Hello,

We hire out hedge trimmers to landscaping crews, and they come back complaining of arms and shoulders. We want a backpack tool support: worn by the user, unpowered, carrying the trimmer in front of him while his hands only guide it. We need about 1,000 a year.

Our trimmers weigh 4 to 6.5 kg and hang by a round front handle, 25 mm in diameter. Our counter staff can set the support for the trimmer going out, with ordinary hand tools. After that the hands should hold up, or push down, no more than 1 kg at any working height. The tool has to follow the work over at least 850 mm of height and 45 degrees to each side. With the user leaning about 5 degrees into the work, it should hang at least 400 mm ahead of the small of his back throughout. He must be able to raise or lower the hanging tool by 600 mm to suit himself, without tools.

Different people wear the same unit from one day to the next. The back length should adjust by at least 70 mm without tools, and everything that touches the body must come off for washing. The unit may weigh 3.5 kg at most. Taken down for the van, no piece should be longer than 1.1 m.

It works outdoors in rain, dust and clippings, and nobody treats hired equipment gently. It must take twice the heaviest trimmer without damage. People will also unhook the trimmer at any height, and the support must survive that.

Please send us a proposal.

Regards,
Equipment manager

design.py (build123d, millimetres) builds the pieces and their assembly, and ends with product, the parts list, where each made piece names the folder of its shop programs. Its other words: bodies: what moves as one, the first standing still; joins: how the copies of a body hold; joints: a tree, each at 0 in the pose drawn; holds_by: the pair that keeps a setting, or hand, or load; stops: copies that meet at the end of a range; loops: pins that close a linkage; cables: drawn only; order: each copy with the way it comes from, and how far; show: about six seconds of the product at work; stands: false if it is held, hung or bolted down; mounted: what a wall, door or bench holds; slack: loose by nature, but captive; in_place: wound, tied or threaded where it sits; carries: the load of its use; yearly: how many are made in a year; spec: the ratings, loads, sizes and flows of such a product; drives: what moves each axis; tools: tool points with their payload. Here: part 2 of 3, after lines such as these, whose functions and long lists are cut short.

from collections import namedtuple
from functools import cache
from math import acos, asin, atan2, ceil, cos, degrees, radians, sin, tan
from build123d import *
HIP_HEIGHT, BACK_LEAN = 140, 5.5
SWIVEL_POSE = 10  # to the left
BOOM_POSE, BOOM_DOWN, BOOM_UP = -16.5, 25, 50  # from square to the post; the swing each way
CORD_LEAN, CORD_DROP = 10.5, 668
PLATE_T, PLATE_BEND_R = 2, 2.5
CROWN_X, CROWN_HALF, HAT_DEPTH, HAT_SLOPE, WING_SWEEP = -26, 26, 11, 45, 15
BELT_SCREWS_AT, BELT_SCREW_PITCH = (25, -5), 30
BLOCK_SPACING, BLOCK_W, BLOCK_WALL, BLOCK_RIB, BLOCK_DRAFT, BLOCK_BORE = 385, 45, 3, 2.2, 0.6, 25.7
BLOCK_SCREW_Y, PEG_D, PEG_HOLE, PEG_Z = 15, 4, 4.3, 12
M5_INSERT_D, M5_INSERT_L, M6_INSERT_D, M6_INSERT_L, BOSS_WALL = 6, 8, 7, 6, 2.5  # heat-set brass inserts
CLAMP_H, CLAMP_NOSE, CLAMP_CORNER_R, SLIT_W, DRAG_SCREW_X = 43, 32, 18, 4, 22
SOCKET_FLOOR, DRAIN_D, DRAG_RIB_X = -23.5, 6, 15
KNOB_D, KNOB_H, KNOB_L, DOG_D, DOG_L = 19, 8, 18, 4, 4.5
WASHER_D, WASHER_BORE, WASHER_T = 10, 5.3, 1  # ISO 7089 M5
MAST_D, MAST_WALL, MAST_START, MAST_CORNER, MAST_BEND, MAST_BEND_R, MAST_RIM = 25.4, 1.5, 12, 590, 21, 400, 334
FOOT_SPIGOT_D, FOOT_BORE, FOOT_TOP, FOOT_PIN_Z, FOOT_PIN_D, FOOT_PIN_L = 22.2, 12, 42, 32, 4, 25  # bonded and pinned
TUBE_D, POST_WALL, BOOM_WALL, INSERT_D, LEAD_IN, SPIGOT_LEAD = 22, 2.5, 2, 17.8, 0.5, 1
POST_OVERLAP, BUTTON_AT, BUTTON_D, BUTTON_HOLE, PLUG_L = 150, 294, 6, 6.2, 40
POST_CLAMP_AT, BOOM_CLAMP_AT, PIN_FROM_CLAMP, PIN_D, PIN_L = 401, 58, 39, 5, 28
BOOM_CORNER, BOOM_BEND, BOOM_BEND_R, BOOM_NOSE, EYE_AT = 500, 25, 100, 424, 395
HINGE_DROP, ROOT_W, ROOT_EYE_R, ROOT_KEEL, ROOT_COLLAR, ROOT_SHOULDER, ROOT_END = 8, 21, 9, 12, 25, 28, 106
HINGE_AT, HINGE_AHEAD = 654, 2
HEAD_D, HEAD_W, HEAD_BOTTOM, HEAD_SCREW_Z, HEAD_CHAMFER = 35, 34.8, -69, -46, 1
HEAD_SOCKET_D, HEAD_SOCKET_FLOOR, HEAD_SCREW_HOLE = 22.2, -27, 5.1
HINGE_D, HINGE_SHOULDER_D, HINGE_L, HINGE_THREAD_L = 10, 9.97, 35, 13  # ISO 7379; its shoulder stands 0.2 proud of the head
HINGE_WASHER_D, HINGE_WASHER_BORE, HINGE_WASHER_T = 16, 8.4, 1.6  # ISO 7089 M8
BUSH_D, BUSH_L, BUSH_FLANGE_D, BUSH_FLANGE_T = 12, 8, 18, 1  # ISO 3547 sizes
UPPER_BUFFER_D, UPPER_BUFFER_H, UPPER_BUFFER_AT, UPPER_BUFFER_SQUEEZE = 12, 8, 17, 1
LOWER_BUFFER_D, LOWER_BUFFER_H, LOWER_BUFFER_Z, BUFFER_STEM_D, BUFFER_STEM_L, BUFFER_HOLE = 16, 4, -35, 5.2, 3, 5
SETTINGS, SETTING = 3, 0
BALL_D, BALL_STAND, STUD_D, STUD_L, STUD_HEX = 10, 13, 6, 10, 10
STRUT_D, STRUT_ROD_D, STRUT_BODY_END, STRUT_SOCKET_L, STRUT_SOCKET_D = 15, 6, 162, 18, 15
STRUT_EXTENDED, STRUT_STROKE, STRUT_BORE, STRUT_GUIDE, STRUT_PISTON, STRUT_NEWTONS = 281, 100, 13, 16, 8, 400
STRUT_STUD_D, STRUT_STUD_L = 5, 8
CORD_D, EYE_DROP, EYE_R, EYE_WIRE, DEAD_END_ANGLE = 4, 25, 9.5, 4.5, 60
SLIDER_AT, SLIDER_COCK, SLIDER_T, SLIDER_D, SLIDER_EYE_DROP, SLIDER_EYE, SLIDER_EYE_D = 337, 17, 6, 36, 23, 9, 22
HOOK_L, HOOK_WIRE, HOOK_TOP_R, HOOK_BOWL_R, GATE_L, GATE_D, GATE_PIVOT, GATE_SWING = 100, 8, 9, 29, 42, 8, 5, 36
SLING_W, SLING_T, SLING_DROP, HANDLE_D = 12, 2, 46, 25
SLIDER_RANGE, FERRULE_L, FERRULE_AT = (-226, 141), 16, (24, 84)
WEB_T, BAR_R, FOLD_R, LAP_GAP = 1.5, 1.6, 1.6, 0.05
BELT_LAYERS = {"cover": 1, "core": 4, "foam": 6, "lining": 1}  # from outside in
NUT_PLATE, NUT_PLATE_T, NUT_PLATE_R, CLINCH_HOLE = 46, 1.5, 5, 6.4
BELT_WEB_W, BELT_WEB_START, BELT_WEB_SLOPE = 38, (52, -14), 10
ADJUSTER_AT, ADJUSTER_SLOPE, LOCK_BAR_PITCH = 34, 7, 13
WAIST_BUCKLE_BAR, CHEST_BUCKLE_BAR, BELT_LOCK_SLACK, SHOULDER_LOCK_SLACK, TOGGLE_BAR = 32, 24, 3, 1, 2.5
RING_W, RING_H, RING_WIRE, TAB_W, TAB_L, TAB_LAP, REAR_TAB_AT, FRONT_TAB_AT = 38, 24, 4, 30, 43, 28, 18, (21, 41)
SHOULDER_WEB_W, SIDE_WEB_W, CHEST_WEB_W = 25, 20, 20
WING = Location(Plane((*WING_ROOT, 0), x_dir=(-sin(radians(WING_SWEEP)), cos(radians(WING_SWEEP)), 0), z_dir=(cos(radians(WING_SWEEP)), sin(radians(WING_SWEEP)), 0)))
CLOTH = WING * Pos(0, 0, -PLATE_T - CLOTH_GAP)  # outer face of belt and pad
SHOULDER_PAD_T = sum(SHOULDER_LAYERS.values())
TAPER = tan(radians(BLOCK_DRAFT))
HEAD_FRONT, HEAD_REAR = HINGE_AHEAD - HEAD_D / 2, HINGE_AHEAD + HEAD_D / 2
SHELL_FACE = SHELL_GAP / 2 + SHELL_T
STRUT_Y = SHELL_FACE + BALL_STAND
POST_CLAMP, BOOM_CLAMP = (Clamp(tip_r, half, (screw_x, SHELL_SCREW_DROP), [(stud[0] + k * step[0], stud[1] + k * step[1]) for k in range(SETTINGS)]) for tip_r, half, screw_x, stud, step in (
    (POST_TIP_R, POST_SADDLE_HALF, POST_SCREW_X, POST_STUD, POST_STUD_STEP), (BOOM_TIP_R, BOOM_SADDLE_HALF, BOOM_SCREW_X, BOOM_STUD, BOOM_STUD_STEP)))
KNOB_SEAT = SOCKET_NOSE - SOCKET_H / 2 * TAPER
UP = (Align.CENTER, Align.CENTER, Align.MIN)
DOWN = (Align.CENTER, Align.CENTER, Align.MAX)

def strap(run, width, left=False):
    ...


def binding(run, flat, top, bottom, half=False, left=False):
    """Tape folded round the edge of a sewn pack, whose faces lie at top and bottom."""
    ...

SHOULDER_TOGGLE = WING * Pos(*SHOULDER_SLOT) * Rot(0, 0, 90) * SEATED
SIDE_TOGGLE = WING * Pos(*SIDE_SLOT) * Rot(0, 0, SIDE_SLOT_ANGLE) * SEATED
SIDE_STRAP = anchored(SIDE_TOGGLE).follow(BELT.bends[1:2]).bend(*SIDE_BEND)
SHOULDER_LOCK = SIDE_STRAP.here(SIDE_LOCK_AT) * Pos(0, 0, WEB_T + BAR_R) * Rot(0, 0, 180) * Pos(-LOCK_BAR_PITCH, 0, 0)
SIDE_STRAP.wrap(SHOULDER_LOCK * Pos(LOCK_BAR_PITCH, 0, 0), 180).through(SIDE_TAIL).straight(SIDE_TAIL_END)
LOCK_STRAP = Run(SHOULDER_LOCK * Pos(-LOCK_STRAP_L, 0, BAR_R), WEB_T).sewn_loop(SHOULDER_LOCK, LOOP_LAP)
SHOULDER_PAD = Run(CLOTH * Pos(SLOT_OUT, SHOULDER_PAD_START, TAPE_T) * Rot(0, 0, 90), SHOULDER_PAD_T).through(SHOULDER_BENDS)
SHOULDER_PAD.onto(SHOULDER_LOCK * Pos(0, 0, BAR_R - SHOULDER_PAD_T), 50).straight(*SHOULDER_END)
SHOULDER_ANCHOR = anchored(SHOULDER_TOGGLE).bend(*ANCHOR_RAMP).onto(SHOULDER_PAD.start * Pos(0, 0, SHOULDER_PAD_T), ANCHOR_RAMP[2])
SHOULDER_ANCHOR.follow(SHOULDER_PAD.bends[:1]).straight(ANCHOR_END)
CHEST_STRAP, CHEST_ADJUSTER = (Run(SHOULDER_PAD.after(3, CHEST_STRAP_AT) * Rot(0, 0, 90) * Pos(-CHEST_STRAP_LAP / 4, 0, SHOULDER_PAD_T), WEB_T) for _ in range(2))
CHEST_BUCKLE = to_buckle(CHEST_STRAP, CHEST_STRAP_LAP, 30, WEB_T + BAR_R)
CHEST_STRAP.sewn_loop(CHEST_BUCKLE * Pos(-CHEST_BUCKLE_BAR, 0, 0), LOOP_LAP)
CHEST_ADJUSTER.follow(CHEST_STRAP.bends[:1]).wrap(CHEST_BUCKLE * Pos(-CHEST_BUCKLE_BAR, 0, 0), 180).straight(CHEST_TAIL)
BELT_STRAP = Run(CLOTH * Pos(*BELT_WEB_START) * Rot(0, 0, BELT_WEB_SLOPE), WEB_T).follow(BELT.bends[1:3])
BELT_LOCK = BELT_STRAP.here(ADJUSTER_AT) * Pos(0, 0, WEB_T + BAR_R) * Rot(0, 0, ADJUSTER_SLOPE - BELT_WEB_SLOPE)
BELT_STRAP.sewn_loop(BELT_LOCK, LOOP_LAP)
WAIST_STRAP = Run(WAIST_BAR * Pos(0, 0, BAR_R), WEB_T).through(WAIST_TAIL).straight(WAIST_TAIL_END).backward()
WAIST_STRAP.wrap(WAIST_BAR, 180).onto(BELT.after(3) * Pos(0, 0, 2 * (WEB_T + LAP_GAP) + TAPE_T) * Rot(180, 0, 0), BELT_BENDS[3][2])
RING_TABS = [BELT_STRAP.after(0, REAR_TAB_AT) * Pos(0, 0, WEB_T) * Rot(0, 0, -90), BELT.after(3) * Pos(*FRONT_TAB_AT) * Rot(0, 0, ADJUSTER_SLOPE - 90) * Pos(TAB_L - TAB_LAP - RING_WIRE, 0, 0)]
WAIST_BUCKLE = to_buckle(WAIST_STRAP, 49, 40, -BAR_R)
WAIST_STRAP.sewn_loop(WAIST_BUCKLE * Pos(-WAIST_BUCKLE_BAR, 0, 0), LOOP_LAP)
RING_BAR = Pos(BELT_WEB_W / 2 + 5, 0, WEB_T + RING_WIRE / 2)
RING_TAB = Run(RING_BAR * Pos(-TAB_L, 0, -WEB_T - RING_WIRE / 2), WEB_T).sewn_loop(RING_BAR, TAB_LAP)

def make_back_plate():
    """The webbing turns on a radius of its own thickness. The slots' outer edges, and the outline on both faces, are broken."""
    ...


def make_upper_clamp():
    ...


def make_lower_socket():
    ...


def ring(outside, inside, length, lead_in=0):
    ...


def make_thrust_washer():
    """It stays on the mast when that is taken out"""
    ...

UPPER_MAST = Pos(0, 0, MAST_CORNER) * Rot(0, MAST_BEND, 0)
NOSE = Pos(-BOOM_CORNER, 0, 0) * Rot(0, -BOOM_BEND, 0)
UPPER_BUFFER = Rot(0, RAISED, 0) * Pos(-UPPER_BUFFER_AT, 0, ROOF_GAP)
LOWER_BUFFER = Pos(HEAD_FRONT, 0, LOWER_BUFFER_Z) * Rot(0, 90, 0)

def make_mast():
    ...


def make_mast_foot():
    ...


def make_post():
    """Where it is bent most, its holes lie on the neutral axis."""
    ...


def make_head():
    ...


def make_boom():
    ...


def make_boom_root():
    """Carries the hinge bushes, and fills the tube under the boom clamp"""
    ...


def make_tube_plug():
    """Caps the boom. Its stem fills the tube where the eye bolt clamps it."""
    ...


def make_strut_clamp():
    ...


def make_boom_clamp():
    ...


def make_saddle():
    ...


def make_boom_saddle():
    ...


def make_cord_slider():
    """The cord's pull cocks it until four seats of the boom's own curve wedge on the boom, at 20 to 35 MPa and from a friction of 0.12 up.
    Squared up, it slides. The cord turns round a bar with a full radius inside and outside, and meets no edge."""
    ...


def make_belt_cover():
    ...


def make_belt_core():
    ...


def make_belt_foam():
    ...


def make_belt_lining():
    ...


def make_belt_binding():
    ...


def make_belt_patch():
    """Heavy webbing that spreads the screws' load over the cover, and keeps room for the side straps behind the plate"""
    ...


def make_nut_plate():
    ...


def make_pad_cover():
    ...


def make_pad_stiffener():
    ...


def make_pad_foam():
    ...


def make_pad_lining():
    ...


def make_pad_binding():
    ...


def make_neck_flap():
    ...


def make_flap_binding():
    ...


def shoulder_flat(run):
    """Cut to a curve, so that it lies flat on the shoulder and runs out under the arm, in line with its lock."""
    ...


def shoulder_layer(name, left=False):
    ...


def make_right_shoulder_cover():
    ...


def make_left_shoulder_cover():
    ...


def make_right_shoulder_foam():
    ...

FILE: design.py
def make_left_shoulder_foam():
    return shoulder_layer("foam", left=True)


def make_right_shoulder_lining():
    return shoulder_layer("lining")


def make_left_shoulder_lining():
    return shoulder_layer("lining", left=True)


def make_right_shoulder_binding():
    return binding(SHOULDER_PAD, shoulder_flat(SHOULDER_PAD), SHOULDER_PAD_T, 0)


def make_left_shoulder_binding():
    return binding(SHOULDER_PAD, shoulder_flat(SHOULDER_PAD), SHOULDER_PAD_T, 0, left=True)


def make_right_shoulder_anchor():
    return strap(SHOULDER_ANCHOR, SHOULDER_WEB_W)


def make_left_shoulder_anchor():
    return strap(SHOULDER_ANCHOR, SHOULDER_WEB_W, left=True)


def make_lock_strap():
    return strap(LOCK_STRAP, SIDE_WEB_W)


def make_right_side_strap():
    return strap(SIDE_STRAP, SIDE_WEB_W)


def make_left_side_strap():
    return strap(SIDE_STRAP, SIDE_WEB_W, left=True)


def make_right_chest_strap():
    return strap(CHEST_STRAP, CHEST_WEB_W)


def make_left_chest_strap():
    return strap(CHEST_ADJUSTER, CHEST_WEB_W, left=True)


def make_right_belt_strap():
    return strap(BELT_STRAP, BELT_WEB_W)


def make_left_belt_strap():
    return strap(BELT_STRAP, BELT_WEB_W, left=True)


def make_right_waist_strap():
    return strap(WAIST_STRAP, BELT_WEB_W)


def make_left_waist_strap():
    return strap(WAIST_STRAP, BELT_WEB_W, left=True)


def make_ring_tab():
    return strap(RING_TAB, TAB_W)


# ======== Bought parts ========
def turned(*profile):
    """A round part from its (radius, z) outline."""
    with BuildPart() as part:
        with BuildSketch(Plane.XZ):
            Polygon(*profile, align=None)
        revolve(axis=Axis.Z)
    return part.part


def hex_socket(across_flats, top, depth):
    with BuildPart() as key:
        with BuildSketch(Plane.XY.offset(top)):
            RegularPolygon(across_flats / 2, 6, major_radius=False)
        extrude(amount=-depth)
    return key.part


@cache
def make_button_screw(length):
    """ISO 7380 M5"""
    with BuildPart() as screw:
        with BuildSketch(Plane.XZ):
            with BuildLine():
                Polyline((1.9, 2.75), (0, 2.75), (0, -length), (1.9, -length), (2.5, 0.6 - length), (2.5, 0), (4.75, 0), (4.75, 0.4))
                RadiusArc((1.9, 2.75), (4.75, 0.4), 5)
            make_face()
        revolve(axis=Axis.Z)
        add(hex_socket(3, 2.75, 1.6), mode=Mode.SUBTRACT)
    return screw.part


def make_hinge_screw():
    """ISO 7379 shoulder screw 10 x 35, thread M8"""
    shoulder, tip = HINGE_SHOULDER_D / 2, -HINGE_L - HINGE_THREAD_L
    with BuildPart() as screw:
        add(turned((0, 7), (7.3, 7), (8, 6.3), (8, 0), (shoulder, 0), (shoulder, -HINGE_L), (4, -HINGE_L), (4, tip + 0.8), (3.2, tip), (0, tip)))
        add(hex_socket(5, 7, 4), mode=Mode.SUBTRACT)
    return screw.part


@cache
def make_nut(thread, across_flats, height, collar):
    """ISO 7040, with its nylon collar"""
    with BuildPart() as nut:
        with BuildSketch():
            RegularPolygon(across_flats / 2, 6, major_radius=False)
        extrude(amount=height)
        with Locations((0, 0, height)):
            Cone(0.47 * across_flats, 0.4 * across_flats, collar, align=UP)
        Cylinder(thread / 2, height + collar, align=UP, mode=Mode.SUBTRACT)
    return nut.part


def make_clinch_nut():
    return turned((2.5, -0.9), (CLINCH_HOLE / 2, -0.9), (CLINCH_HOLE / 2, 0), (4.35, 0), (4.35, 2), (2.5, 2))


def make_insert(thread, d, length):
    return turned((thread / 2, 0), (d / 2, 0), (d / 2, -length), (thread / 2, -length))


def make_spring_pin(d, length):
    """ISO 8752"""
    return ring(d, 0.6 * d, length, 0.3)


def make_buffer(d, height):
    stem = BUFFER_STEM_D / 2
    return turned((0, BUFFER_STEM_L), (stem - LEAD_IN, BUFFER_STEM_L), (stem, BUFFER_STEM_L - LEAD_IN), (stem, 0), (d / 2, 0), (d / 2 - LEAD_IN, -height), (0, -height))


def make_bush():
    bore, seat, flange = HINGE_D / 2, BUSH_D / 2, BUSH_FLANGE_D / 2
    return turned((bore, -BUSH_L), (seat - LEAD_IN, -BUSH_L), (seat, LEAD_IN - BUSH_L), (seat, 0), (flange, 0), (flange, BUSH_FLANGE_T), (bore, BUSH_FLANGE_T))


def make_hinge_washer():
    return ring(HINGE_WASHER_D, HINGE_WASHER_BORE, HINGE_WASHER_T)


def make_washer():
    return ring(WASHER_D, WASHER_BORE, WASHER_T)


def make_thumb_screw():
    with BuildPart() as screw:
        Cylinder(KNOB_D / 2, KNOB_H, align=UP)
        fillet(screw.edges().sort_by(Axis.Z)[-1], 3)
        with PolarLocations(KNOB_D / 2 + 0.6, 12):
            Cylinder(1.3, KNOB_H, align=UP, mode=Mode.SUBTRACT)
        Cylinder(6 / 2, KNOB_L - DOG_L, align=DOWN)
        Cylinder(DOG_D / 2, KNOB_L, align=DOWN)
    return screw.part


def make_spring_button():
    """A hairpin spring inside the post, whose button stands out through post and mast"""
    width, strip, leg = 7, 0.4, 30
    outside = ((TUBE_D / 2 - POST_WALL) ** 2 - (width / 2) ** 2) ** 0.5
    with BuildPart() as button:
        with BuildSketch(Plane.YZ):
            for grow, mode in ((0, Mode.ADD), (-strip, Mode.SUBTRACT)):
                with BuildLine():
                    Polyline((-2 - grow, leg), (-outside - grow, 5), (-outside - grow, -5), (outside + grow, -5), (outside + grow, 5), (2 + grow, leg))
                    ThreePointArc((2 + grow, leg), (0, leg + 2 + grow), (-2 - grow, leg))
                make_face(mode=mode)
        extrude(amount=width / 2, both=True)
        with Locations(Plane.ZX.offset(outside)):
            Cylinder(BUTTON_D / 2, MAST_D / 2 + 2 - outside, align=UP)
        fillet(button.edges().sort_by(Axis.Y)[-1], 1.8)
    return button.part


def make_ball_stud():
    with BuildPart() as stud:
        with BuildSketch():
            RegularPolygon(STUD_HEX / 2, 6, major_radius=False)
        extrude(amount=3.5)
        Cylinder(STUD_D / 2, STUD_L, align=DOWN)
        Cylinder(3, BALL_STAND, align=UP)
        with Locations((0, 0, BALL_STAND)):
            Sphere(BALL_D / 2)
    return stud.part


def make_ball_socket():
    """A strut's end fitting: the ball is at its origin, the mouth opens to +y and the strut runs down z."""
    with BuildPart() as socket:
        with Locations(Plane.XZ):
            Cylinder(STRUT_SOCKET_D / 2, 14)
        fillet(socket.edges().filter_by(GeomType.CIRCLE).sort_by(Axis.Y)[0], 3)
        Cylinder(6.5, STRUT_SOCKET_L, align=DOWN)
        with Locations((0, 0, -STRUT_SOCKET_L)):
            Cylinder(STRUT_STUD_D / 2, STRUT_STUD_L + 2, align=UP, mode=Mode.SUBTRACT)
        Sphere(BALL_D / 2 + 0.05, mode=Mode.SUBTRACT)
        with Locations(Plane.ZX):
            Cylinder(BALL_D / 2 - 0.3, STRUT_SOCKET_D, align=UP, mode=Mode.SUBTRACT)
    return socket.part


ROD_L = STRUT_EXTENDED - STRUT_BODY_END + STRUT_GUIDE  # from the lower ball to the piston


def make_strut_tube():
    """The pressure tube with its end plug, and the guide and seal pack behind their rolled groove."""
    guide = STRUT_GUIDE - STRUT_BODY_END
    with BuildPart() as tube:
        with Locations((0, 0, -STRUT_SOCKET_L)):
            Cylinder(STRUT_D / 2, STRUT_BODY_END - STRUT_SOCKET_L, align=DOWN)
        fillet(tube.edges().filter_by(GeomType.CIRCLE), 2)
        with Locations((0, 0, guide)):
            Cylinder(STRUT_BORE / 2, STRUT_STROKE + STRUT_PISTON, align=UP, mode=Mode.SUBTRACT)
            Cylinder(STRUT_ROD_D / 2 + 0.03, STRUT_GUIDE, align=DOWN, mode=Mode.SUBTRACT)
            Torus(STRUT_D / 2 + 0.6, 1, mode=Mode.SUBTRACT)
        with Locations((0, 0, -STRUT_SOCKET_L)):
            Cylinder(STRUT_STUD_D / 2, STRUT_STUD_L, align=UP)
    return tube.part


def make_strut_rod():
    """The rod with its piston, whose orifice lets the gas and oil through."""
    with BuildPart() as rod:
        with Locations((0, 0, -ROD_L)):
            Cylinder(STRUT_ROD_D / 2, ROD_L - STRUT_SOCKET_L, align=UP)
            Cylinder(STRUT_BORE / 2 - 0.03, STRUT_PISTON, align=DOWN)
            with Locations(((STRUT_BORE + STRUT_ROD_D) / 4, 0)):
                Cylinder(0.5, STRUT_PISTON, align=DOWN, mode=Mode.SUBTRACT)
        with Locations((0, 0, -STRUT_SOCKET_L)):
            Cylinder(STRUT_STUD_D / 2, STRUT_STUD_L, align=UP)
    return rod.part


def make_eye_bolt():
    """M5; its collar bears under the boom."""
    with BuildPart() as bolt:
        Cylinder(5 / 2, 30, align=UP)
        Cone(3.5, 5, EYE_DROP - TUBE_D / 2 - EYE_R, align=DOWN)
        with Locations(Plane.YZ * Pos(0, TUBE_D / 2 - EYE_DROP)):
            Torus(EYE_R, EYE_WIRE / 2)
    return bolt.part


def make_ferrule():
    """An oval sleeve, crimped on two strands of the cord."""
    with BuildPart() as ferrule:
        with BuildSketch():
            SlotCenterToCenter(CORD_D, CORD_D + 3)
            SlotCenterToCenter(CORD_D, CORD_D + 0.2, mode=Mode.SUBTRACT)
        extrude(amount=FERRULE_L / 2, both=True)
    return ferrule.part


HOOK_SPAN = HOOK_L - HOOK_WIRE - HOOK_TOP_R - HOOK_BOWL_R
HOOK_FLARE = degrees(asin((HOOK_BOWL_R - HOOK_TOP_R) / HOOK_SPAN))
GATE = Pos(0, 0, -HOOK_TOP_R - HOOK_SPAN) * Rot(0, -HOOK_FLARE, 0) * Pos(HOOK_BOWL_R, 0, 0)
GATE_LAP, GATE_TONGUE, GATE_PIN = 6, 2.8, 2.5


def make_hook():
    """A pear-shaped snap hook, hanging from the middle of its crown."""
    with BuildPart() as hook:
        with BuildLine(Plane.XZ) as path:
            bowl = CenterArc((0, -HOOK_TOP_R - HOOK_SPAN), HOOK_BOWL_R, HOOK_FLARE, -180 - 2 * HOOK_FLARE)
            crown = CenterArc((0, -HOOK_TOP_R), HOOK_TOP_R, 180 - HOOK_FLARE, 2 * HOOK_FLARE - 180)
            Line(bowl @ 1, crown @ 0)
            Line(crown @ 1, bowl @ 0 - (bowl % 0) * (GATE_L - GATE_LAP))
        with BuildSketch(Plane(GATE)):
            Circle(HOOK_WIRE / 2)
        sweep(path=path.line)
        with Locations(GATE * Pos(0, 0, GATE_L)):
            Box(HOOK_WIRE, 2 * HOOK_WIRE, GATE_LAP + 1, align=(Align.MAX, Align.CENTER, Align.MAX), mode=Mode.SUBTRACT)
        with Locations(GATE):
            Box(5, GATE_TONGUE, GATE_PIVOT + 2.5, align=UP)
        with Locations(GATE * Pos(0, 0, GATE_PIVOT) * Rot(90, 0, 0)):
            Cylinder(GATE_PIN / 2, GATE_D)
    return hook.part


def make_hook_gate():
    with BuildPart() as gate:
        with Locations((0, 0, 2)):
            Cylinder(GATE_D / 2, GATE_L - 2.5, align=UP)
        Box(2 * GATE_D, GATE_TONGUE + 0.1, GATE_PIVOT + 5, align=UP, mode=Mode.SUBTRACT)
        with Locations((0, 0, GATE_L - GATE_LAP - 0.5)):
            Box(GATE_D, GATE_D, GATE_D, align=(Align.MIN, Align.CENTER, Align.MIN), mode=Mode.SUBTRACT)
        with Locations(Pos(0, 0, GATE_PIVOT) * Rot(90, 0, 0)):
            Cylinder(GATE_PIN / 2 + 0.03, 2 * GATE_D, mode=Mode.SUBTRACT)
    return gate.part


def make_tool_sling():
    """A sewn loop, girth-hitched round the tool's handle, with its free end on the hook."""
    bowl = HOOK_BOWL_R - HOOK_WIRE / 2
    eyes = [(0, HOOK_WIRE / 2 + bowl - (bowl**2 - (SLING_W / 2) ** 2) ** 0.5), (-SLING_DROP, HANDLE_D / 2)]
    with BuildPart() as sling:
        with BuildSketch(Plane.YZ) as side:
            Rectangle(2 * SLING_T, SLING_DROP, align=(Align.CENTER, Align.MAX))
            for z, radius in eyes:
                with Locations((0, z)):
                    Circle(radius + SLING_T)
            fillet(side.vertices().filter_by(lambda v: abs(abs(v.X) - SLING_T) < 0.01), HOOK_WIRE)
            for z, radius in eyes:
                with Locations((0, z)):
                    Circle(radius, mode=Mode.SUBTRACT)
        extrude(amount=SLING_W / 2, both=True)
    return sling.part


def make_toggle():
    """A three-bar slide, too wide for its slot unless it is turned on edge."""
    with BuildPart() as toggle:
        with BuildSketch():
            RectangleRounded(23, SHOULDER_WEB_W + 10, 7)
            RectangleRounded(13, SHOULDER_WEB_W + 2, 2, mode=Mode.SUBTRACT)
        extrude(amount=2 * TOGGLE_BAR)
        fillet(toggle.edges().group_by(Axis.Z)[-1], 1.2)
        with Locations(Pos(0, 0, TOGGLE_BAR) * Rot(90, 0, 0)):
            Cylinder(BAR_R, SHOULDER_WEB_W + 4)
    return toggle.part


def make_ladder_lock(web, slack):
    """One strap is sewn round the first bar. The other passes round the second, and both its legs under the raised lip."""
    inside, low, lip = web + slack, -BAR_R - WEB_T, BAR_R + WEB_T
    with BuildPart() as lock:
        with BuildSketch(Plane.XZ) as rail:
            Polygon((-5, low), (LOCK_BAR_PITCH + 1, low), (LOCK_BAR_PITCH + 3, lip), (LOCK_BAR_PITCH + 15, lip), (LOCK_BAR_PITCH + 15, lip + 3), (LOCK_BAR_PITCH - 4, lip + 3), (-5, lip), align=None)
            fillet(rail.vertices(), 1.2)
        extrude(amount=inside / 2 + 4, both=True)
        with Locations((LOCK_BAR_PITCH + 7, 0, 0)):
            Box(3 * LOCK_BAR_PITCH, inside, 30, align=(Align.MAX, Align.CENTER, Align.CENTER), mode=Mode.SUBTRACT)
        with Locations(Plane.XZ), Locations((0, 0), (LOCK_BAR_PITCH, 0)):
            Cylinder(BAR_R, inside + 2)
    return lock.part


def buckle_eye(web, bar, side, inner, thick):
    """The end of a buckle's half that the strap is sewn round."""
    with BuildPart() as eye:
        with BuildSketch():
            with Locations((side * (inner + bar + 3) / 2, 0)):
                RectangleRounded(bar + 3 - inner, web + 10, 2)
            with Locations((side * bar, 0)):
                Rectangle(12, web + 2, mode=Mode.SUBTRACT)
        extrude(amount=thick / 2, both=True)
        with Locations(Plane.XZ * Pos(side * bar, 0)):
            Cylinder(BAR_R, web + 4)
    return eye.part


def make_buckle_socket(web, bar):
    """The housing of a side-release buckle"""
    half, thick = bar - 10, 6 + web / 6
    with BuildPart() as socket:
        Box(2 * half, web + 10, thick)
        fillet(socket.edges().filter_by(Axis.X), 2)
        add(buckle_eye(web, bar, -1, half - 2, thick - 4))
        with Locations((3, 0, 0)):
            Box(2 * half, web + 5, thick - 4, mode=Mode.SUBTRACT)
        with GridLocations(0, web + 10, 1, 2):
            Box(half, 12, thick, mode=Mode.SUBTRACT)
    return socket.part


def make_buckle_prong(web, bar, adjusts=False):
    """Its two barbs spring out into the housing's windows. One that adjusts has a ladder lock's lip beyond its bar"""
    half, thick = bar - 10, 6 + web / 6
    flank = web / 2 + 2.3
    with BuildPart() as prong:
        with BuildSketch():
            Polygon((half + 1, flank - 2), (half + 1, flank), (half / 2, flank), (half / 2, flank + 2.2), (0, flank + 2.2), (-half / 2, flank - 1), (-half / 2, flank - 2), align=None)
            mirror(about=Plane.XZ)
            with Locations((half / 2, 0)):
                Rectangle(half + 2, 4)
        extrude(amount=thick / 2 - 2.2, both=True)
        add(buckle_eye(web, bar, 1, half, thick - 4))
        if adjusts:
            with Locations([(bar + 6.5, side * (web / 2 + 3), 2 - thick / 2) for side in (-1, 1)]):
                Box(11, 4, thick / 2 + BAR_R + WEB_T, align=UP)
            with Locations((bar + 9.5, 0, BAR_R + WEB_T)):
                Box(5, web + 10, 2, align=UP)
    return prong.part


def make_tool_ring():
    with BuildPart() as part:
        with BuildLine() as path:
            FilletPolyline((0, RING_W / 2), (RING_H, RING_W / 2), (RING_H, -RING_W / 2), (0, -RING_W / 2), radius=RING_WIRE, close=True)
        with BuildSketch(Plane.XZ):
            Circle(RING_WIRE / 2)
        sweep(path=path.line)
    return part.part


# ======== Places in the product ========
FRAME = Pos(0, 0, HIP_HEIGHT) * Rot(0, -BACK_LEAN, 0)
MAST = FRAME * Rot(0, 0, SWIVEL_POSE)
POST = MAST * UPPER_MAST
HEAD = POST * Pos(-HINGE_AHEAD, 0, HINGE_AT)
PIVOT = HEAD * Rot(0, BOOM_POSE, 0)
BOOM = PIVOT * Pos(0, 0, HINGE_DROP)
CLAMPS = [(POST * Pos(0, 0, POST_CLAMP_AT) * Rot(0, 90, 0), POST_CLAMP), (BOOM * Pos(-BOOM_CLAMP_AT, 0, 0), BOOM_CLAMP)]
SIDES = (-1, 1)  # left, right
LOWER_BALLS, UPPER_BALLS = ([(place * Pos(clamp.studs[SETTING][0], side * STRUT_Y, -clamp.studs[SETTING][1])).position for side in SIDES] for place, clamp in CLAMPS)
ACROSS, STRUT_WAY = MAST.y_axis.direction, (UPPER_BALLS[0] - LOWER_BALLS[0]).normalized()
STRUT_L = (UPPER_BALLS[0] - LOWER_BALLS[0]).length
SLIDER = BOOM * Pos(-SLIDER_AT, 0, 0) * Rot(0, SLIDER_COCK, 0) * Location(Plane.YZ)
EYE = BOOM * NOSE * Pos(-EYE_AT, 0, -EYE_DROP)
CORD_TOP = (EYE * Pos(-(EYE_WIRE + CORD_D) / 2, 0, -EYE_R)).position
CORD = Pos(CORD_TOP) * Rot(0, 0, SWIVEL_POSE) * Rot(0, CORD_LEAN, 0)
HOOK = CORD * Pos(0, 0, -CORD_DROP)
SLING = HOOK * Pos(0, 0, HOOK_WIRE - HOOK_L)
DEAD_END = (EYE * Rot(DEAD_END_ANGLE, 0, 0) * Pos(0, 0, EYE_R)).position
SLIDER_BAR = (SLIDER * Pos(0, -SLIDER_EYE_DROP - (SLIDER_EYE + SLIDER_EYE_D) / 4, 0)).position
# The cord's half turn round the slider's bar: z points away from the tip eye, and y up.
CORD_TURN, CORD_TURN_R = Location(Plane(SLIDER_BAR, x_dir=ACROSS, z_dir=SLIDER_BAR - EYE.position)), (SLIDER_EYE_D - SLIDER_EYE) / 4 + CORD_D / 2
SLIDER_MOUTH, SLIDER_CHIN = ((CORD_TURN * Pos(0, side * CORD_TURN_R, 0)).position for side in (1, -1))
EYE_FLOOR = (EYE * Pos(0, 0, (EYE_WIRE + CORD_D) / 2 - EYE_R)).position
DEAD_WAY, LIVE_WAY = (SLIDER_MOUTH - DEAD_END).normalized(), (EYE_FLOOR - SLIDER_CHIN).normalized()
# The cord's two end loops: each has its origin in the wire that it passes round, and z toward its ferrule.
LOOPS = [Location(Plane(DEAD_END, x_dir=ACROSS - DEAD_WAY * ACROSS.dot(DEAD_WAY), z_dir=DEAD_WAY)), HOOK * Rot(0, 0, 90)]


def both(place):
    """A place on the wearer's right, and its twin on his left, for a piece that is symmetric about its own xz plane."""
    flip = lambda v: Vector(v.X, -v.Y, v.Z)
    twin = Location(Plane(flip(place.position), x_dir=flip(place.x_axis.direction), z_dir=flip(place.z_axis.direction)))
    return [FRAME * twin, FRAME * place]


def strut_end(ball, way, side):
    return Location(Plane(ball, x_dir=(ACROSS * -side).cross(way), z_dir=way))


if __name__ == "__main__":
    blocks = [FRAME, FRAME * Pos(0, 0, BLOCK_SPACING)]
    nut_plates = both(CLOTH * Pos(*BELT_SCREWS_AT, -BELT_LAYERS["cover"]) * Rot(180, 0, 0))
    square = GridLocations(BELT_SCREW_PITCH, BELT_SCREW_PITCH, 2, 2).locations
    lock_nut = make_nut(5, 8, 4.7, 1.5)
    cheek = lambda place, side, along, drop: place * Pos(along, side * SHELL_FACE, -drop) * Rot(-90 * side, 0, 0)
    drag_y = BLOCK_W / 2 - (CLAMP_H - WASHER_D) / 2 * TAPER
    ball_stud, strut_tube, strut_rod, ball_socket = make_ball_stud(), make_strut_tube(), make_strut_rod(), make_ball_socket()
    block_insert, washer, tube_pin = make_insert(5, M5_INSERT_D, M5_INSERT_L), make_washer(), make_spring_pin(PIN_D, PIN_L)
    nut_plate, clinch_nut, toggle, ring_tab, tool_ring, bush, ferrule = make_nut_plate(), make_clinch_nut(), make_toggle(), make_ring_tab(), make_tool_ring(), make_bush(), make_ferrule()
    lock_strap, shoulder_lock, belt_lock = make_lock_strap(), make_ladder_lock(SIDE_WEB_W, SHOULDER_LOCK_SLACK), make_ladder_lock(BELT_WEB_W, BELT_LOCK_SLACK)
    assembly = Compound(children=[
        FRAME * make_back_plate(),  # Back plate-1
        blocks[0] * make_lower_socket(),  # Lower socket-1
        blocks[1] * make_upper_clamp(),  # Upper clamp-1
        *[block * Pos(CROWN_X - PLATE_T, side * BLOCK_SCREW_Y, 0) * Rot(0, -90, 0) * make_button_screw(10) for block in blocks for side in SIDES],  # Block screw
        *[block * Pos(CROWN_X, side * BLOCK_SCREW_Y, 0) * Rot(0, -90, 0) * block_insert for block in blocks for side in SIDES],  # Block insert
        *[blocks[1] * Pos(DRAG_SCREW_X, side * drag_y, 0) * Rot(-90 * side, 0, 0) * washer for side in SIDES],  # Washer
        blocks[1] * Pos(DRAG_SCREW_X, -drag_y - WASHER_T, 0) * Rot(90, 0, 0) * make_button_screw(55),  # Drag screw-1
        blocks[1] * Pos(DRAG_SCREW_X, drag_y + WASHER_T, 0) * Rot(-90, 0, 0) * lock_nut,  # Lock nut-1
        FRAME * Pos(KNOB_SEAT + 0.08, 0, 0) * Rot(0, 90, 0) * make_thumb_screw(),  # Thumb screw-1
        FRAME * Pos(KNOB_SEAT - 0.04, 0, 0) * Rot(0, 90, 0) * make_insert(6, M6_INSERT_D, M6_INSERT_L),  # Thumb screw insert-1
        FRAME * make_belt_cover(),  # Belt cover-1
        FRAME * make_belt_core(),  # Belt core-1
        FRAME * make_belt_foam(),  # Belt foam-1
        FRAME * make_belt_lining(),  # Belt lining-1
        FRAME * make_belt_binding(),  # Belt binding-1
        FRAME * make_belt_patch(),  # Belt patch-1
        *[place * nut_plate for place in nut_plates],  # Nut plate
        *[place * hole * Pos(0, 0, NUT_PLATE_T) * clinch_nut for place in nut_plates for hole in square],  # Clinch nut
        *[place * hole * make_button_screw(10) for place in both(WING * Pos(*BELT_SCREWS_AT)) for hole in square],  # Belt screw
        FRAME * make_left_belt_strap(),  # Left belt strap-1
        FRAME * make_right_belt_strap(),  # Right belt strap-1
        *[place * belt_lock for place in both(BELT_LOCK)],  # Belt lock
        FRAME * make_left_waist_strap(),  # Left waist strap-1
        FRAME * make_right_waist_strap(),  # Right waist strap-1
        FRAME * WAIST_BUCKLE * make_buckle_socket(BELT_WEB_W, WAIST_BUCKLE_BAR),  # Waist buckle socket-1
        FRAME * WAIST_BUCKLE * make_buckle_prong(BELT_WEB_W, WAIST_BUCKLE_BAR),  # Waist buckle prong-1
        *[place * ring_tab for tab in RING_TABS for place in both(tab)],  # Ring tab
        *[place * RING_BAR * tool_ring for tab in RING_TABS for place in both(tab)],  # Tool ring
        FRAME * make_pad_cover(),  # Pad cover-1
        FRAME * make_pad_stiffener(),  # Pad stiffener-1
        FRAME * make_pad_foam(),  # Pad foam-1
        FRAME * make_pad_lining(),  # Pad lining-1
        FRAME * make_pad_binding(),  # Pad binding-1
        FRAME * make_neck_flap(),  # Neck flap-1
        FRAME * make_flap_binding(),  # Flap binding-1
        FRAME * make_left_shoulder_anchor(),  # Left shoulder anchor-1
        FRAME * make_right_shoulder_anchor(),  # Right shoulder anchor-1
        *[place * toggle for slot in (SHOULDER_TOGGLE, SIDE_TOGGLE) for place in both(slot)],  # Toggle
        FRAME * make_left_shoulder_cover(),  # Left shoulder cover-1
        FRAME * make_left_shoulder_foam(),  # Left shoulder foam-1
        FRAME * make_left_shoulder_lining(),  # Left shoulder lining-1
        FRAME * make_left_shoulder_binding(),  # Left shoulder binding-1
        FRAME * make_right_shoulder_cover(),  # Right shoulder cover-1
        FRAME * make_right_shoulder_foam(),  # Right shoulder foam-1
        FRAME * make_right_shoulder_lining(),  # Right shoulder lining-1
        FRAME * make_right_shoulder_binding(),  # Right shoulder binding-1
        *[place * SHOULDER_LOCK.inverse() * lock_strap for place in both(SHOULDER_LOCK)],  # Lock strap
        *[place * shoulder_lock for place in both(SHOULDER_LOCK)],  # Shoulder lock
        FRAME * make_left_side_strap(),  # Left side strap-1
        FRAME * make_right_side_strap(),  # Right side strap-1
        FRAME * make_left_chest_strap(),  # Left chest strap-1
        FRAME * make_right_chest_strap(),  # Right chest strap-1
        FRAME * CHEST_BUCKLE * make_buckle_socket(CHEST_WEB_W, CHEST_BUCKLE_BAR),  # Chest buckle socket-1
        FRAME * CHEST_BUCKLE * make_buckle_prong(CHEST_WEB_W, CHEST_BUCKLE_BAR, adjusts=True),  # Chest buckle prong-1

        MAST * make_mast(),  # Mast-1
        FRAME * Rot(0, 0, SWIVEL_POSE) * make_mast_foot(),  # Mast foot-1
        MAST * Pos(0, FOOT_PIN_L / 2, FOOT_PIN_Z) * Rot(90, 0, 0) * make_spring_pin(FOOT_PIN_D, FOOT_PIN_L),  # Foot pin-1
        MAST * Pos(0, 0, SOCKET_FLOOR) * make_thrust_washer(),  # Thrust washer-1
        POST * make_post(),  # Post-1
        POST * Pos(0, 0, BUTTON_AT) * make_spring_button(),  # Spring button-1
        HEAD * make_head(),  # Head-1
        HEAD * Pos(HEAD_REAR, 0, HEAD_SCREW_Z) * Rot(0, 90, 0) * make_button_screw(35),  # Head screw-1
        HEAD * LOWER_BUFFER * make_buffer(LOWER_BUFFER_D, LOWER_BUFFER_H),  # Lower buffer-1
        HEAD * UPPER_BUFFER * make_buffer(UPPER_BUFFER_D, UPPER_BUFFER_H),  # Upper buffer-1
        HEAD * Pos(0, -HEAD_W / 2, 0) * Rot(90, 0, 0) * make_hinge_screw(),  # Hinge screw-1
        HEAD * Pos(0, HINGE_L - HEAD_W / 2, 0) * Rot(-90, 0, 0) * make_hinge_washer(),  # Hinge washer-1
        HEAD * Pos(0, HINGE_L - HEAD_W / 2 + HINGE_WASHER_T, 0) * Rot(-90, 0, 0) * make_nut(8, 13, 6.8, 2.4),  # Hinge nut-1
        CLAMPS[0][0] * make_strut_clamp(),  # Strut clamp-1
        CLAMPS[0][0] * make_saddle(),  # Saddle-1
        CLAMPS[1][0] * make_boom_clamp(),  # Boom clamp-1
        CLAMPS[1][0] * make_boom_saddle(),  # Boom saddle-1
        *[place * Pos(-PIN_FROM_CLAMP, PIN_L / 2, 0) * Rot(90, 0, 0) * tube_pin for place, _ in CLAMPS],  # Tube pin
        *[cheek(place, side, *clamp.screw) * make_button_screw(12) for place, clamp in CLAMPS for side in SIDES],  # Clamp screw
        *[cheek(place, side, *clamp.studs[SETTING]) * ball_stud for place, clamp in CLAMPS for side in SIDES],  # Ball stud
        *[strut_end(ball, STRUT_WAY, side) * strut_tube for ball, side in zip(UPPER_BALLS, SIDES)],  # Strut tube
        *[strut_end(ball, -STRUT_WAY, side) * strut_rod for ball, side in zip(LOWER_BALLS, SIDES)],  # Strut rod
        *[strut_end(ball, STRUT_WAY * end, side) * ball_socket for end, balls in ((1, UPPER_BALLS), (-1, LOWER_BALLS)) for ball, side in zip(balls, SIDES)],  # Ball socket
        BOOM * make_boom(),  # Boom-1
        BOOM * make_boom_root(),  # Boom root-1
        *[PIVOT * Pos(0, side * ROOT_W / 2, 0) * Rot(-90 * side, 0, 0) * bush for side in SIDES],  # Bush
        BOOM * NOSE * Pos(-BOOM_NOSE, 0, 0) * Rot(0, -90, 0) * make_tube_plug(),  # Tube plug-1
        BOOM * NOSE * Pos(-EYE_AT, 0, -TUBE_D / 2) * make_eye_bolt(),  # Eye bolt-1
        BOOM * NOSE * Pos(-EYE_AT, 0, TUBE_D / 2) * lock_nut,  # Lock nut-2
        SLIDER * make_cord_slider(),  # Cord slider-1
        *[loop * Pos(0, 0, at) * ferrule for loop, at in zip(LOOPS, FERRULE_AT)],  # Ferrule
        HOOK * make_hook(),  # Hook-1
        HOOK * GATE * make_hook_gate(),  # Hook gate-1
        SLING * make_tool_sling(),  # Tool sling-1
    ])


# ======== The product ========
BRIGHT, RED, WEBBING, BLACK, STAINLESS = "anodised aluminium", "#c8232e fabric", "#d8353c fabric", "black plastic", "stainless steel"
STRUT = f"gas spring {STRUT_ROD_D}/{STRUT_D}, stroke {STRUT_STROKE}, length {STRUT_EXTENDED - 2 * STRUT_SOCKET_L}, {STRUT_NEWTONS} N, progression 35%, damped in extension with an oil end cushion, M5 ends"
PAYLOAD_KG = 6.5


def made(name, material, finish, **more):
    return {name: {"folder": name.lower().replace(" ", "_"), "material": material, "finish": finish, **more}}


def bought(name, what, material=None, finish=STAINLESS, **more):
    return {name: {"bought": what, "finish": finish, **({"material": material} if material else {}), **more}}


def thread(male, d, pitch, start, end):
    return [{"male": male, "d": d, "pitch": pitch, "from": [0, 0, start], "to": [0, 0, end]}]


def copies(name, *numbers):
    return [f"{name}-{n}" for n in numbers]


def way(place, x, y, z):
    """A direction of that place, in the product."""
    return (place * Pos(x, y, z)).position - place.position


def put(names, place, x, y, z, travel):
    return {"put": names if isinstance(names, list) else [names], "from": way(place, x, y, z), "travel": travel}


def threaded(*names):
    return [{"put": [name], "in_place": "threaded"} for name in names]


def on_cord(body, place, x, y, z, heading):
    return [body, (place * Pos(x, y, z)).position, way(place, *heading)]


def end_loop(body, number, wire, tail_first):
    """The cord comes in through the ferrule, passes round the wire and goes out through it again."""
    loop, strand, radius, mouth = LOOPS[number], CORD_D / 2, (wire + CORD_D) / 2 + 0.2, FERRULE_AT[number] - FERRULE_L / 2
    tail = [on_cord(body, loop, strand * (-1 if tail_first else 1), 0, mouth + FERRULE_L + 3, (0, 0, -1 if tail_first else 1))]
    points = [on_cord(body, loop, -strand, 0, mouth, (0, 0, -1)), on_cord(body, loop, -radius, 0, 0, (0, 0, -1)), on_cord(body, loop, 0, 0, -radius, (1, 0, 0)),
              on_cord(body, loop, radius, 0, 0, (0, 0, 1)), on_cord(body, loop, strand, 0, mouth, (0, 0, 1))]
    return tail + points if tail_first else points + tail


def clamp_steps(n, shell, saddle):
    """The saddle goes onto the tube from below and the clamp over both; then the pin, and the screws and ball studs from each side."""
    place = CLAMPS[n - 1][0]
    return [
        put(saddle, place, 0, 0, -1, 30), put(shell, place, 0, 0, 1, 55), put(f"Tube pin-{n}", place, 0, 1, 0, 35),
        *[put([f"Ball stud-{k}", f"Clamp screw-{k}"], place, 0, side, 0, 20) for k, side in enumerate(SIDES, 2 * n - 1)]]


def ring_steps(n, side):
    """The tab is passed through its welded ring, folded and sewn, and then sewn onto the belt"""
    return [{"group": f"ring {n}", "steps": [{"put": [f"Tool ring-{n}"]}, {"put": [f"Ring tab-{n}"], "along": f"Tool ring-{n}"}]}, put(f"@ring {n}", FRAME, 0, side, 0, 30)]


STRUT_THREAD = thread(True, STRUT_STUD_D, 0.8, -STRUT_SOCKET_L, STRUT_STUD_L - STRUT_SOCKET_L)
WINGS, HANDS = both(WING), ("Left", "Right")
product = {
    "name": "Backpack tool support harness",
    "yearly": 1000,
    "pieces": {
        **made("Back plate", "aluminium 5052-H32", BRIGHT),
        **made("Lower socket", "PA6-GF30", "#2b2b2e plastic"),
        **made("Upper clamp", "PA6-GF30", "#2b2b2e plastic"),
        **made("Thrust washer", "acetal (POM)", "white plastic"),
        **{k: v for name in ("Mast", "Mast foot", "Post", "Boom", "Boom root") for k, v in made(name, "aluminium 6061-T6", BRIGHT).items()},
        **made("Head", "aluminium 6061-T6", BRIGHT, threads=[{"male": False, "d": 5, "pitch": 0.8, "from": [HEAD_FRONT, 0, HEAD_SCREW_Z], "to": [HINGE_AHEAD - HEAD_SOCKET_D / 2, 0, HEAD_SCREW_Z]}]),
        **made("Strut clamp", "steel DC01", "zinc steel"),
        **made("Boom clamp", "steel DC01", "zinc steel"),
        **made("Saddle", "aluminium 6063-T6", BRIGHT),
        **made("Boom saddle", "aluminium 6063-T6", BRIGHT),
        **made("Cord slider", "stainless steel 304", STAINLESS),
        **made("Tube plug", "acetal (POM)", BLACK),
        **made("Nut plate", "aluminium 5052-H32", "aluminium"),
        **made("Pad stiffener", "PP", BLACK),
        # Covers are 600-denier polyester, linings are mesh, and the neck flap is spacer fabric.
        **{k: v for name in ("Belt cover", "Belt lining", "Belt patch", "Pad cover", "Pad lining", "Neck flap", *(f"{hand} shoulder {layer}" for hand in HANDS for layer in ("cover", "lining"))) for k, v in made(name, "fabric", RED).items()},
        **{k: v for name in ("Belt core", "Belt foam", "Pad foam", "Left shoulder foam", "Right shoulder foam") for k, v in made(name, "foam", "dark grey foam").items()},
        **{k: v for name in ("Lock strap", "Ring tab", *(f"{hand} {kind}" for hand in HANDS for kind in ("shoulder anchor", "side strap", "chest strap", "belt strap", "waist strap"))) for k, v in made(name, "fabric", WEBBING, flexible=True).items()},
        **bought("Belt binding", "polyester binding tape 30 mm, 1.9 m", "fabric", WEBBING, grams=14),
        **bought("Pad binding", "polyester binding tape 30 mm, 0.8 m", "fabric", WEBBING, grams=6),
        **bought("Flap binding", "polyester binding tape 25 mm, 0.3 m", "fabric", WEBBING, grams=2),
        **bought("Left shoulder binding", "polyester binding tape 25 mm, 0.9 m, left", "fabric", WEBBING, grams=6),
        **bought("Right shoulder binding", "polyester binding tape 25 mm, 0.9 m, right", "fabric", WEBBING, grams=6),
        **bought("Toggle", "three-bar webbing slide 25 mm", "acetal (POM)", BLACK, grams=3),
        **bought("Shoulder lock", f"ladder lock {SIDE_WEB_W} mm", "acetal (POM)", BLACK, grams=3),
        **bought("Belt lock", "ladder lock 38 mm", "acetal (POM)", BLACK, grams=6),
        **bought("Waist buckle socket", "side-release buckle 38 mm", "acetal (POM)", BLACK, grams=16),
        **bought("Waist buckle prong", "side-release buckle 38 mm", "acetal (POM)", BLACK, grams=8),
        **bought("Chest buckle socket", "single-adjust side-release buckle 20 mm", "acetal (POM)", BLACK, grams=6),
        **bought("Chest buckle prong", "single-adjust side-release buckle 20 mm", "acetal (POM)", BLACK, grams=3),
        **bought("Tool ring", "welded rectangular ring 34 x 20 x 4", "stainless steel 304", grams=12),
        # Screws that have no lock nut go in with thread locker.
        **bought("Block screw", "ISO7380 M5x10"),
        **bought("Block insert", f"INSERT M5x{M5_INSERT_L}", finish="brass"),
        **bought("Thumb screw insert", f"INSERT M6x{M6_INSERT_L}", finish="brass"),
        **bought("Drag screw", "ISO7380 M5x55"),
        **bought("Belt screw", "ISO7380 M5x10"),
        **bought("Clamp screw", "ISO7380 M5x12"),
        **bought("Head screw", "ISO7380 M5x35"),
        # The hinge nut is tightened to 8 N m against the screw's shoulder, and so can't pinch the fork.
        **bought("Hinge screw", "shoulder screw ISO 7379 10 x 35, M8", "stainless steel 304", grams=35, threads=thread(True, 8, 1.25, -HINGE_L, -HINGE_L - HINGE_THREAD_L)),
        **bought("Hinge washer", "ISO7089 M8"),
        **bought("Hinge nut", "ISO7040 M8"),
        **bought("Lock nut", "ISO7040 M5"),
        **bought("Washer", "ISO7089 M5"),
        **bought("Clinch nut", "CLINCH M5"),
        **bought("Foot pin", "spring pin ISO 8752 4 x 25", "stainless spring steel 301", grams=1.6),
        **bought("Tube pin", "spring pin ISO 8752 5 x 28", "stainless spring steel 301", "dark grey steel", grams=2.7),
        **bought("Thumb screw", "stainless thumb screw M6 x 18 with dog point, locking patch and red knurled cap", "stainless steel 304", "#d8321e plastic", grams=6, threads=thread(True, 6, 1, 0, DOG_L - KNOB_L)),
        **bought("Spring button", "spring button clip for telescopic tube, button 6", "stainless spring steel 301", grams=3, flexible=True),
        **bought("Upper buffer", f"push-in buffer {UPPER_BUFFER_D} x {UPPER_BUFFER_H}, polyurethane 60 Shore A", "TPU", "white rubber", grams=1.1),
        **bought("Lower buffer", f"push-in buffer {LOWER_BUFFER_D} x {LOWER_BUFFER_H}, polyurethane 90 Shore A", "TPU", "white rubber", grams=1),
        **bought("Bush", "flanged plain bearing bush 10 x 12 x 9, flange 18 x 1", "acetal (POM)", "dark grey plastic", grams=0.7),
        **bought("Ball stud", "gas spring ball stud, ball 10, M6 x 10 with locking patch", "steel C45", "zinc steel", grams=10, threads=thread(True, STUD_D, 1, 0, -STUD_L)),
        **bought("Strut tube", STRUT, "mild steel S235", "black paint", grams=70, threads=STRUT_THREAD),
        **bought("Strut rod", STRUT, "hardened shaft steel", "chrome", grams=32, threads=STRUT_THREAD),
        **bought("Ball socket", "snap-on ball socket for ball 10, M5", "PA6-GF30", BLACK, grams=5, threads=thread(False, STRUT_STUD_D, 0.8, -STRUT_SOCKET_L, STRUT_STUD_L + 2 - STRUT_SOCKET_L)),
        **bought("Eye bolt", "eye bolt M5 x 30 with collar", "stainless steel 304", grams=14, threads=thread(True, 5, 0.8, 12, 30)),
        **bought("Ferrule", "oval crimp ferrule for 4 mm cord", "aluminium 5052-H32", "aluminium", grams=1.5),
        **bought("Hook", "pear-shaped aluminium snap hook 100 x 8 with sprung gate", "aluminium 7075-T6", "dark grey aluminium", grams=29),
        **bought("Hook gate", "pear-shaped aluminium snap hook 100 x 8 with sprung gate", "aluminium 7075-T6", "dark grey aluminium", grams=5),
        **bought("Tool sling", "sewn polyester webbing loop, 12 wide", "fabric", "black fabric", grams=3),
    },
    "bodies": {
        "frame": ["Back plate-1"],
        "mast": ["Mast-1", "Mast foot-1", "Foot pin-1", "Thrust washer-1", "Post-1", "Spring button-1", "Head-1", "Head screw-1", "Lower buffer-1", "Upper buffer-1", "Hinge screw-1", "Hinge washer-1", "Hinge nut-1",
                 "Strut clamp-1", "Saddle-1", "Tube pin-1", *copies("Clamp screw", 1, 2), *copies("Ball stud", 1, 2)],
        "boom": ["Boom-1", "Boom root-1", "Bush-1", "Bush-2", "Tube plug-1", "Eye bolt-1", "Lock nut-2", "Ferrule-1",
                 "Boom clamp-1", "Boom saddle-1", "Tube pin-2", *copies("Clamp screw", 3, 4), *copies("Ball stud", 3, 4)],
        "left tube": ["Strut tube-1", "Ball socket-1"], "left rod": ["Strut rod-1", "Ball socket-3"],
        "right tube": ["Strut tube-2", "Ball socket-2"], "right rod": ["Strut rod-2", "Ball socket-4"],
        "slider": ["Cord slider-1"],
        "hook": ["Hook-1", "Ferrule-2", "Tool sling-1"],
        "gate": ["Hook gate-1"],
    },
    "joins": [
        *[[f"{a}-1", f"{b}-1", "press"] for a, b in [("Foot pin", "Mast foot"), ("Thrust washer", "Mast foot"), ("Lower buffer", "Head"), ("Upper buffer", "Head"), ("Thumb screw insert", "Lower socket")]],
        *[[a, b, "press"] for a, b in [("Tube pin-1", "Post-1"), ("Tube pin-2", "Boom root-1"), ("Bush-1", "Boom root-1"), ("Bush-2", "Boom root-1")]],
        *[[f"Block insert-{n + 1}", ("Lower socket-1", "Upper clamp-1")[n // 2], "press"] for n in range(4)],
        *[[f"Clinch nut-{n + 1}", f"Nut plate-{n // 4 + 1}", "press"] for n in range(8)],
        # The foot is bonded with retaining compound over the whole of its spigot.
        ["Mast foot-1", "Mast-1", "glue"], ["Spring button-1", "Mast-1", "snap"], ["Tool sling-1", "Hook-1", "rests"],
        # Foam is laminated to its cloth before the edges are bound.
        *[[f"{a}-1", f"{b}-1", "glue"] for a, b in [("Belt core", "Belt cover"), ("Belt foam", "Belt core"), ("Pad foam", "Pad lining"), *((f"{hand} shoulder foam", f"{hand} shoulder lining") for hand in HANDS)]],
        *[[f"{pack} binding-1", f"{pack} {layer}-1", "sew"] for pack in ("Belt", "Pad", "Left shoulder", "Right shoulder") for layer in ("cover", "lining")],
        *[[f"{a}-1", f"{b}-1", "sew"] for a, b in [("Belt patch", "Belt cover"), ("Pad stiffener", "Pad cover"), ("Neck flap", "Pad cover"), ("Flap binding", "Neck flap")]],
        *[[a, b, "sew"] for n, hand in enumerate(HANDS, 1) for a, b in (
            (f"{hand} belt strap-1", "Belt cover-1"), (f"{hand} side strap-1", "Belt cover-1"), (f"{hand} shoulder anchor-1", "Pad cover-1"),
            (f"{hand} shoulder anchor-1", f"{hand} shoulder cover-1"), (f"Lock strap-{n}", f"{hand} shoulder cover-1"), (f"{hand} chest strap-1", f"{hand} shoulder cover-1"),
            (f"Ring tab-{n}", f"{hand} belt strap-1"), (f"Ring tab-{n + 2}", "Belt cover-1"))],
        # The stitches go through the strap alone, and close a loop round the bar of its fitting
        *[[a, b, "sew"] for n, (hand, half) in enumerate(zip(HANDS, ("prong", "socket")), 1) for a, b in (
            (f"{hand} waist strap-1", f"Waist buckle {half}-1"), (f"Lock strap-{n}", f"Shoulder lock-{n}"),
            (f"{hand} belt strap-1", f"Belt lock-{n}"), (f"{hand} shoulder anchor-1", f"Toggle-{n}"), (f"{hand} side strap-1", f"Toggle-{n + 2}"))],
        ["Right chest strap-1", "Chest buckle socket-1", "sew"],
        # The adjustable straps pass round the second bar of their ladder lock, which grips them until its lip is lifted
        *[[a, b, "tie"] for n, hand in enumerate(HANDS, 1) for a, b in ((f"{hand} waist strap-1", f"Belt lock-{n}"), (f"{hand} side strap-1", f"Shoulder lock-{n}"))],
        ["Left chest strap-1", "Chest buckle prong-1", "tie"],
    ],
    "drives": [],
    # All axes are passive: there is no motor, brake, sensor or supply.
    # The struts' lever is 43, 58 and 52 with the boom down, as drawn and up, and follows the hook's reach. Lift at the hook there, in kg:
    # 6.1, 6.2 and 5.8 with the ball studs in their first holes; 4.7, 5.0 and 4.9 in the second; 3.4, 3.8 and 4.1 in the third. The seals hold 10% more or less.
    # In all three the struts are fully out and unloaded with the boom up, so they can be unclipped there and the studs moved.
    "joints": [
        # It has no stop to overload: the cord to the tool in the hands keeps the boom ahead. The drag screw takes up play.
        {"name": "swivel", "type": "hinge", "on": "frame", "moves": "mast", "at": FRAME.position, "axis": way(FRAME, 0, 0, 1), "holds_by": "hand"},
        # With its tool on, the struts balance it to within 1 kg, and their seals' friction helps to hold it where it is put. Unloaded, it rises to the top.
        {"name": "boom", "type": "hinge", "on": "mast", "moves": "boom", "at": HEAD.position, "axis": ACROSS, "range": [-BOOM_DOWN, BOOM_UP], "holds_by": ["Strut tube-1", "Strut rod-1"]},
        # Both ends of a strut are ball joints, which turn about this one axis in use
        *[joint for hand, ball in zip(("left", "right"), UPPER_BALLS) for joint in (
            {"name": f"{hand} strut pivot", "type": "hinge", "on": "boom", "moves": f"{hand} tube", "at": ball, "axis": ACROSS},
            {"name": f"{hand} strut", "type": "slide", "on": f"{hand} tube", "moves": f"{hand} rod", "at": ball - STRUT_WAY * STRUT_BODY_END, "axis": -STRUT_WAY,
             "range": [STRUT_EXTENDED - STRUT_STROKE - STRUT_L, STRUT_EXTENDED - STRUT_L]})],
        {"name": "cord slider", "type": "slide", "on": "boom", "moves": "slider", "at": SLIDER.position, "axis": way(BOOM, -1, 0, 0), "range": SLIDER_RANGE, "holds_by": ["Cord slider-1", "Boom-1"]},
        {"name": "cord", "type": "ball", "on": "boom", "moves": "hook", "at": CORD_TOP, "axis": way(CORD, 0, 0, 1), "slack": True},
        # The bought hook's own spring shuts its gate against the nose
        {"name": "gate", "type": "hinge", "on": "hook", "moves": "gate", "at": (HOOK * GATE * Pos(0, 0, GATE_PIVOT)).position, "axis": -ACROSS, "range": [0, GATE_SWING], "holds_by": ["Hook gate-1", "Hook-1"]},
    ],
    "loops": [{"between": [f"{hand} rod", "mast"], "at": ball, "axis": ACROSS} for hand, ball in zip(("left", "right"), LOWER_BALLS)],
    # Let go, the boom rises no faster than the struts' orifices allow (300 mm/s at the rod, 100 in the oil), and so arrives with 0.2 J.
    # The struts' own ends then bear their thrust. The upper buffer only cushions: a strut 2 longer or shorter squeezes it 1.6 or 0.4 of its 8.
    "stops": [
        {"joint": "boom", "at": -BOOM_DOWN, "between": ["Boom saddle-1", "Lower buffer-1"]},
        {"joint": "boom", "at": BOOM_UP, "between": ["Boom root-1", "Upper buffer-1"]},
    ],
    # One braided polyester cord: fast at the tip eye, up to the slider, back through the eye and down to the hook.
    "cables": [{"d": CORD_D, "finish": "light grey fabric", "through": [
        *end_loop("boom", 0, EYE_WIRE, True), ["slider", SLIDER_MOUTH, DEAD_WAY],
        *[on_cord("slider", CORD_TURN * Rot(angle, 0, 0), 0, CORD_TURN_R, 0, (0, 0, 1)) for angle in (45, 90, 135)], ["slider", SLIDER_CHIN, LIVE_WAY],
        ["boom", EYE_FLOOR, LIVE_WAY], ["hook", CORD_TOP - way(CORD, 0, 0, CORD_D), way(CORD, 0, 0, -1)],
        *end_loop("hook", 1, HOOK_WIRE, False)]}],
    # All sewing is done before the harness meets the plate. Pad or belt is slid toward a slot, which slackens the loop; the toggle goes through end first and falls flat.
    # The belt is screwed on last. The pad hangs by its two toggles alone, and moves to another pair of slots without a tool.
    "order": [
        {"put": ["Back plate-1"]},
        {"group": "socket", "steps": [{"put": ["Lower socket-1"]}, put(copies("Block insert", 1, 2), FRAME, -1, 0, 0, 15), put("Thumb screw insert-1", FRAME, 1, 0, 0, 15)]},
        {"group": "clamp", "steps": [{"put": ["Upper clamp-1"]}, put(copies("Block insert", 3, 4), FRAME, -1, 0, 0, 15)]},
        put("@socket", FRAME, 1, 0, 0, 20), put("@clamp", FRAME, 1, 0, 0, 20),
        put(copies("Block screw", 1, 2, 3, 4), FRAME, -1, 0, 0, 25),
        put("Washer-1", FRAME, 0, -1, 0, 15), put("Drag screw-1", FRAME, 0, -1, 0, 65), put("Washer-2", FRAME, 0, 1, 0, 15), put("Lock nut-1", FRAME, 0, 1, 0, 15),
        {"group": "harness", "steps": [
            {"put": ["Belt cover-1"]}, put("Belt patch-1", FRAME, 1, 0, 0, 20),
            put(["Waist buckle socket-1", "Waist buckle prong-1"], FRAME, -1, 0, 0, 30),
            *[step for n, (hand, wing) in enumerate(zip(HANDS, WINGS), 1) for step in (
                put([f"Belt lock-{n}", f"Shoulder lock-{n}"], FRAME, 0, SIDES[n - 1], 0, 30), put(copies("Toggle", n, n + 2), wing, 0, 0, 1, 15),
                *threaded(f"{hand} belt strap-1", f"{hand} side strap-1"), *ring_steps(n, SIDES[n - 1]), *ring_steps(n + 2, SIDES[n - 1]), *threaded(f"{hand} waist strap-1"))],
            put("Belt core-1", FRAME, 0, 0, 1, 200),
            *[step for n, wing in enumerate(WINGS) for step in (put(f"Nut plate-{n + 1}", wing, 0, 0, -1, 15), put(copies("Clinch nut", *range(4 * n + 1, 4 * n + 5)), wing, 0, 0, -1, 15))],
            put("Belt foam-1", FRAME, 0, 0, -1, 200), put("Belt lining-1", FRAME, 0, 0, -1, 200), {"put": ["Belt binding-1"], "in_place": "wound"},
            {"group": "pad", "steps": [
                {"put": ["Pad cover-1"]}, *[put(f"Pad {layer}-1", FRAME, -1, 0, 0, 30) for layer in ("stiffener", "foam", "lining")],
                {"put": ["Pad binding-1"], "in_place": "wound"}, put("Neck flap-1", FRAME, 1, 0, 0, 40), {"put": ["Flap binding-1"], "in_place": "wound"}]},
            put("@pad", FRAME, -1, 0, 0, 60), put(["Chest buckle socket-1", "Chest buckle prong-1"], FRAME, -1, 0, 0, 30),
            *[step for n, hand in enumerate(HANDS, 1) for step in (
                {"group": f"{hand} shoulder", "steps": [
                    {"put": [f"{hand} shoulder lining-1"]}, *[put(f"{hand} shoulder {layer}-1", FRAME, 0, 0, 1, 60) for layer in ("foam", "cover")], {"put": [f"{hand} shoulder binding-1"], "in_place": "wound"}]},
                put(f"@{hand} shoulder", FRAME, 0, 0, 1, 60), *threaded(f"{hand} shoulder anchor-1", f"Lock strap-{n}", f"{hand} chest strap-1"))]]},
        put("@harness", FRAME, -1, 0, 0, 60),
        *[put(copies("Belt screw", *range(4 * n + 1, 4 * n + 5)), wing, 0, 0, 1, 15) for n, wing in enumerate(WINGS)],
        {"group": "mast", "steps": [{"put": ["Mast-1"]}, put("Mast foot-1", MAST, 0, 0, -1, 40), put("Foot pin-1", MAST, 0, 1, 0, 30), put("Thrust washer-1", MAST, 0, 0, -1, 20)]},
        put("@mast", FRAME, 0, 0, 1, 440), put("Thumb screw-1", FRAME, 1, 0, 0, 25),
        {"group": "boom", "steps": [
            {"put": ["Boom-1"]}, put("Cord slider-1", BOOM, 1, 0, 0, 340), put("Boom root-1", BOOM, 1, 0, 0, 100),
            put("Bush-1", BOOM, 0, -1, 0, 15), put("Bush-2", BOOM, 0, 1, 0, 15), *clamp_steps(2, "Boom clamp-1", "Boom saddle-1"),
            put("Tube plug-1", EYE, -1, 0, 0, PLUG_L + 10), put("Eye bolt-1", EYE, 0, 0, -1, 40), put("Lock nut-2", EYE, 0, 0, 1, 15)]},
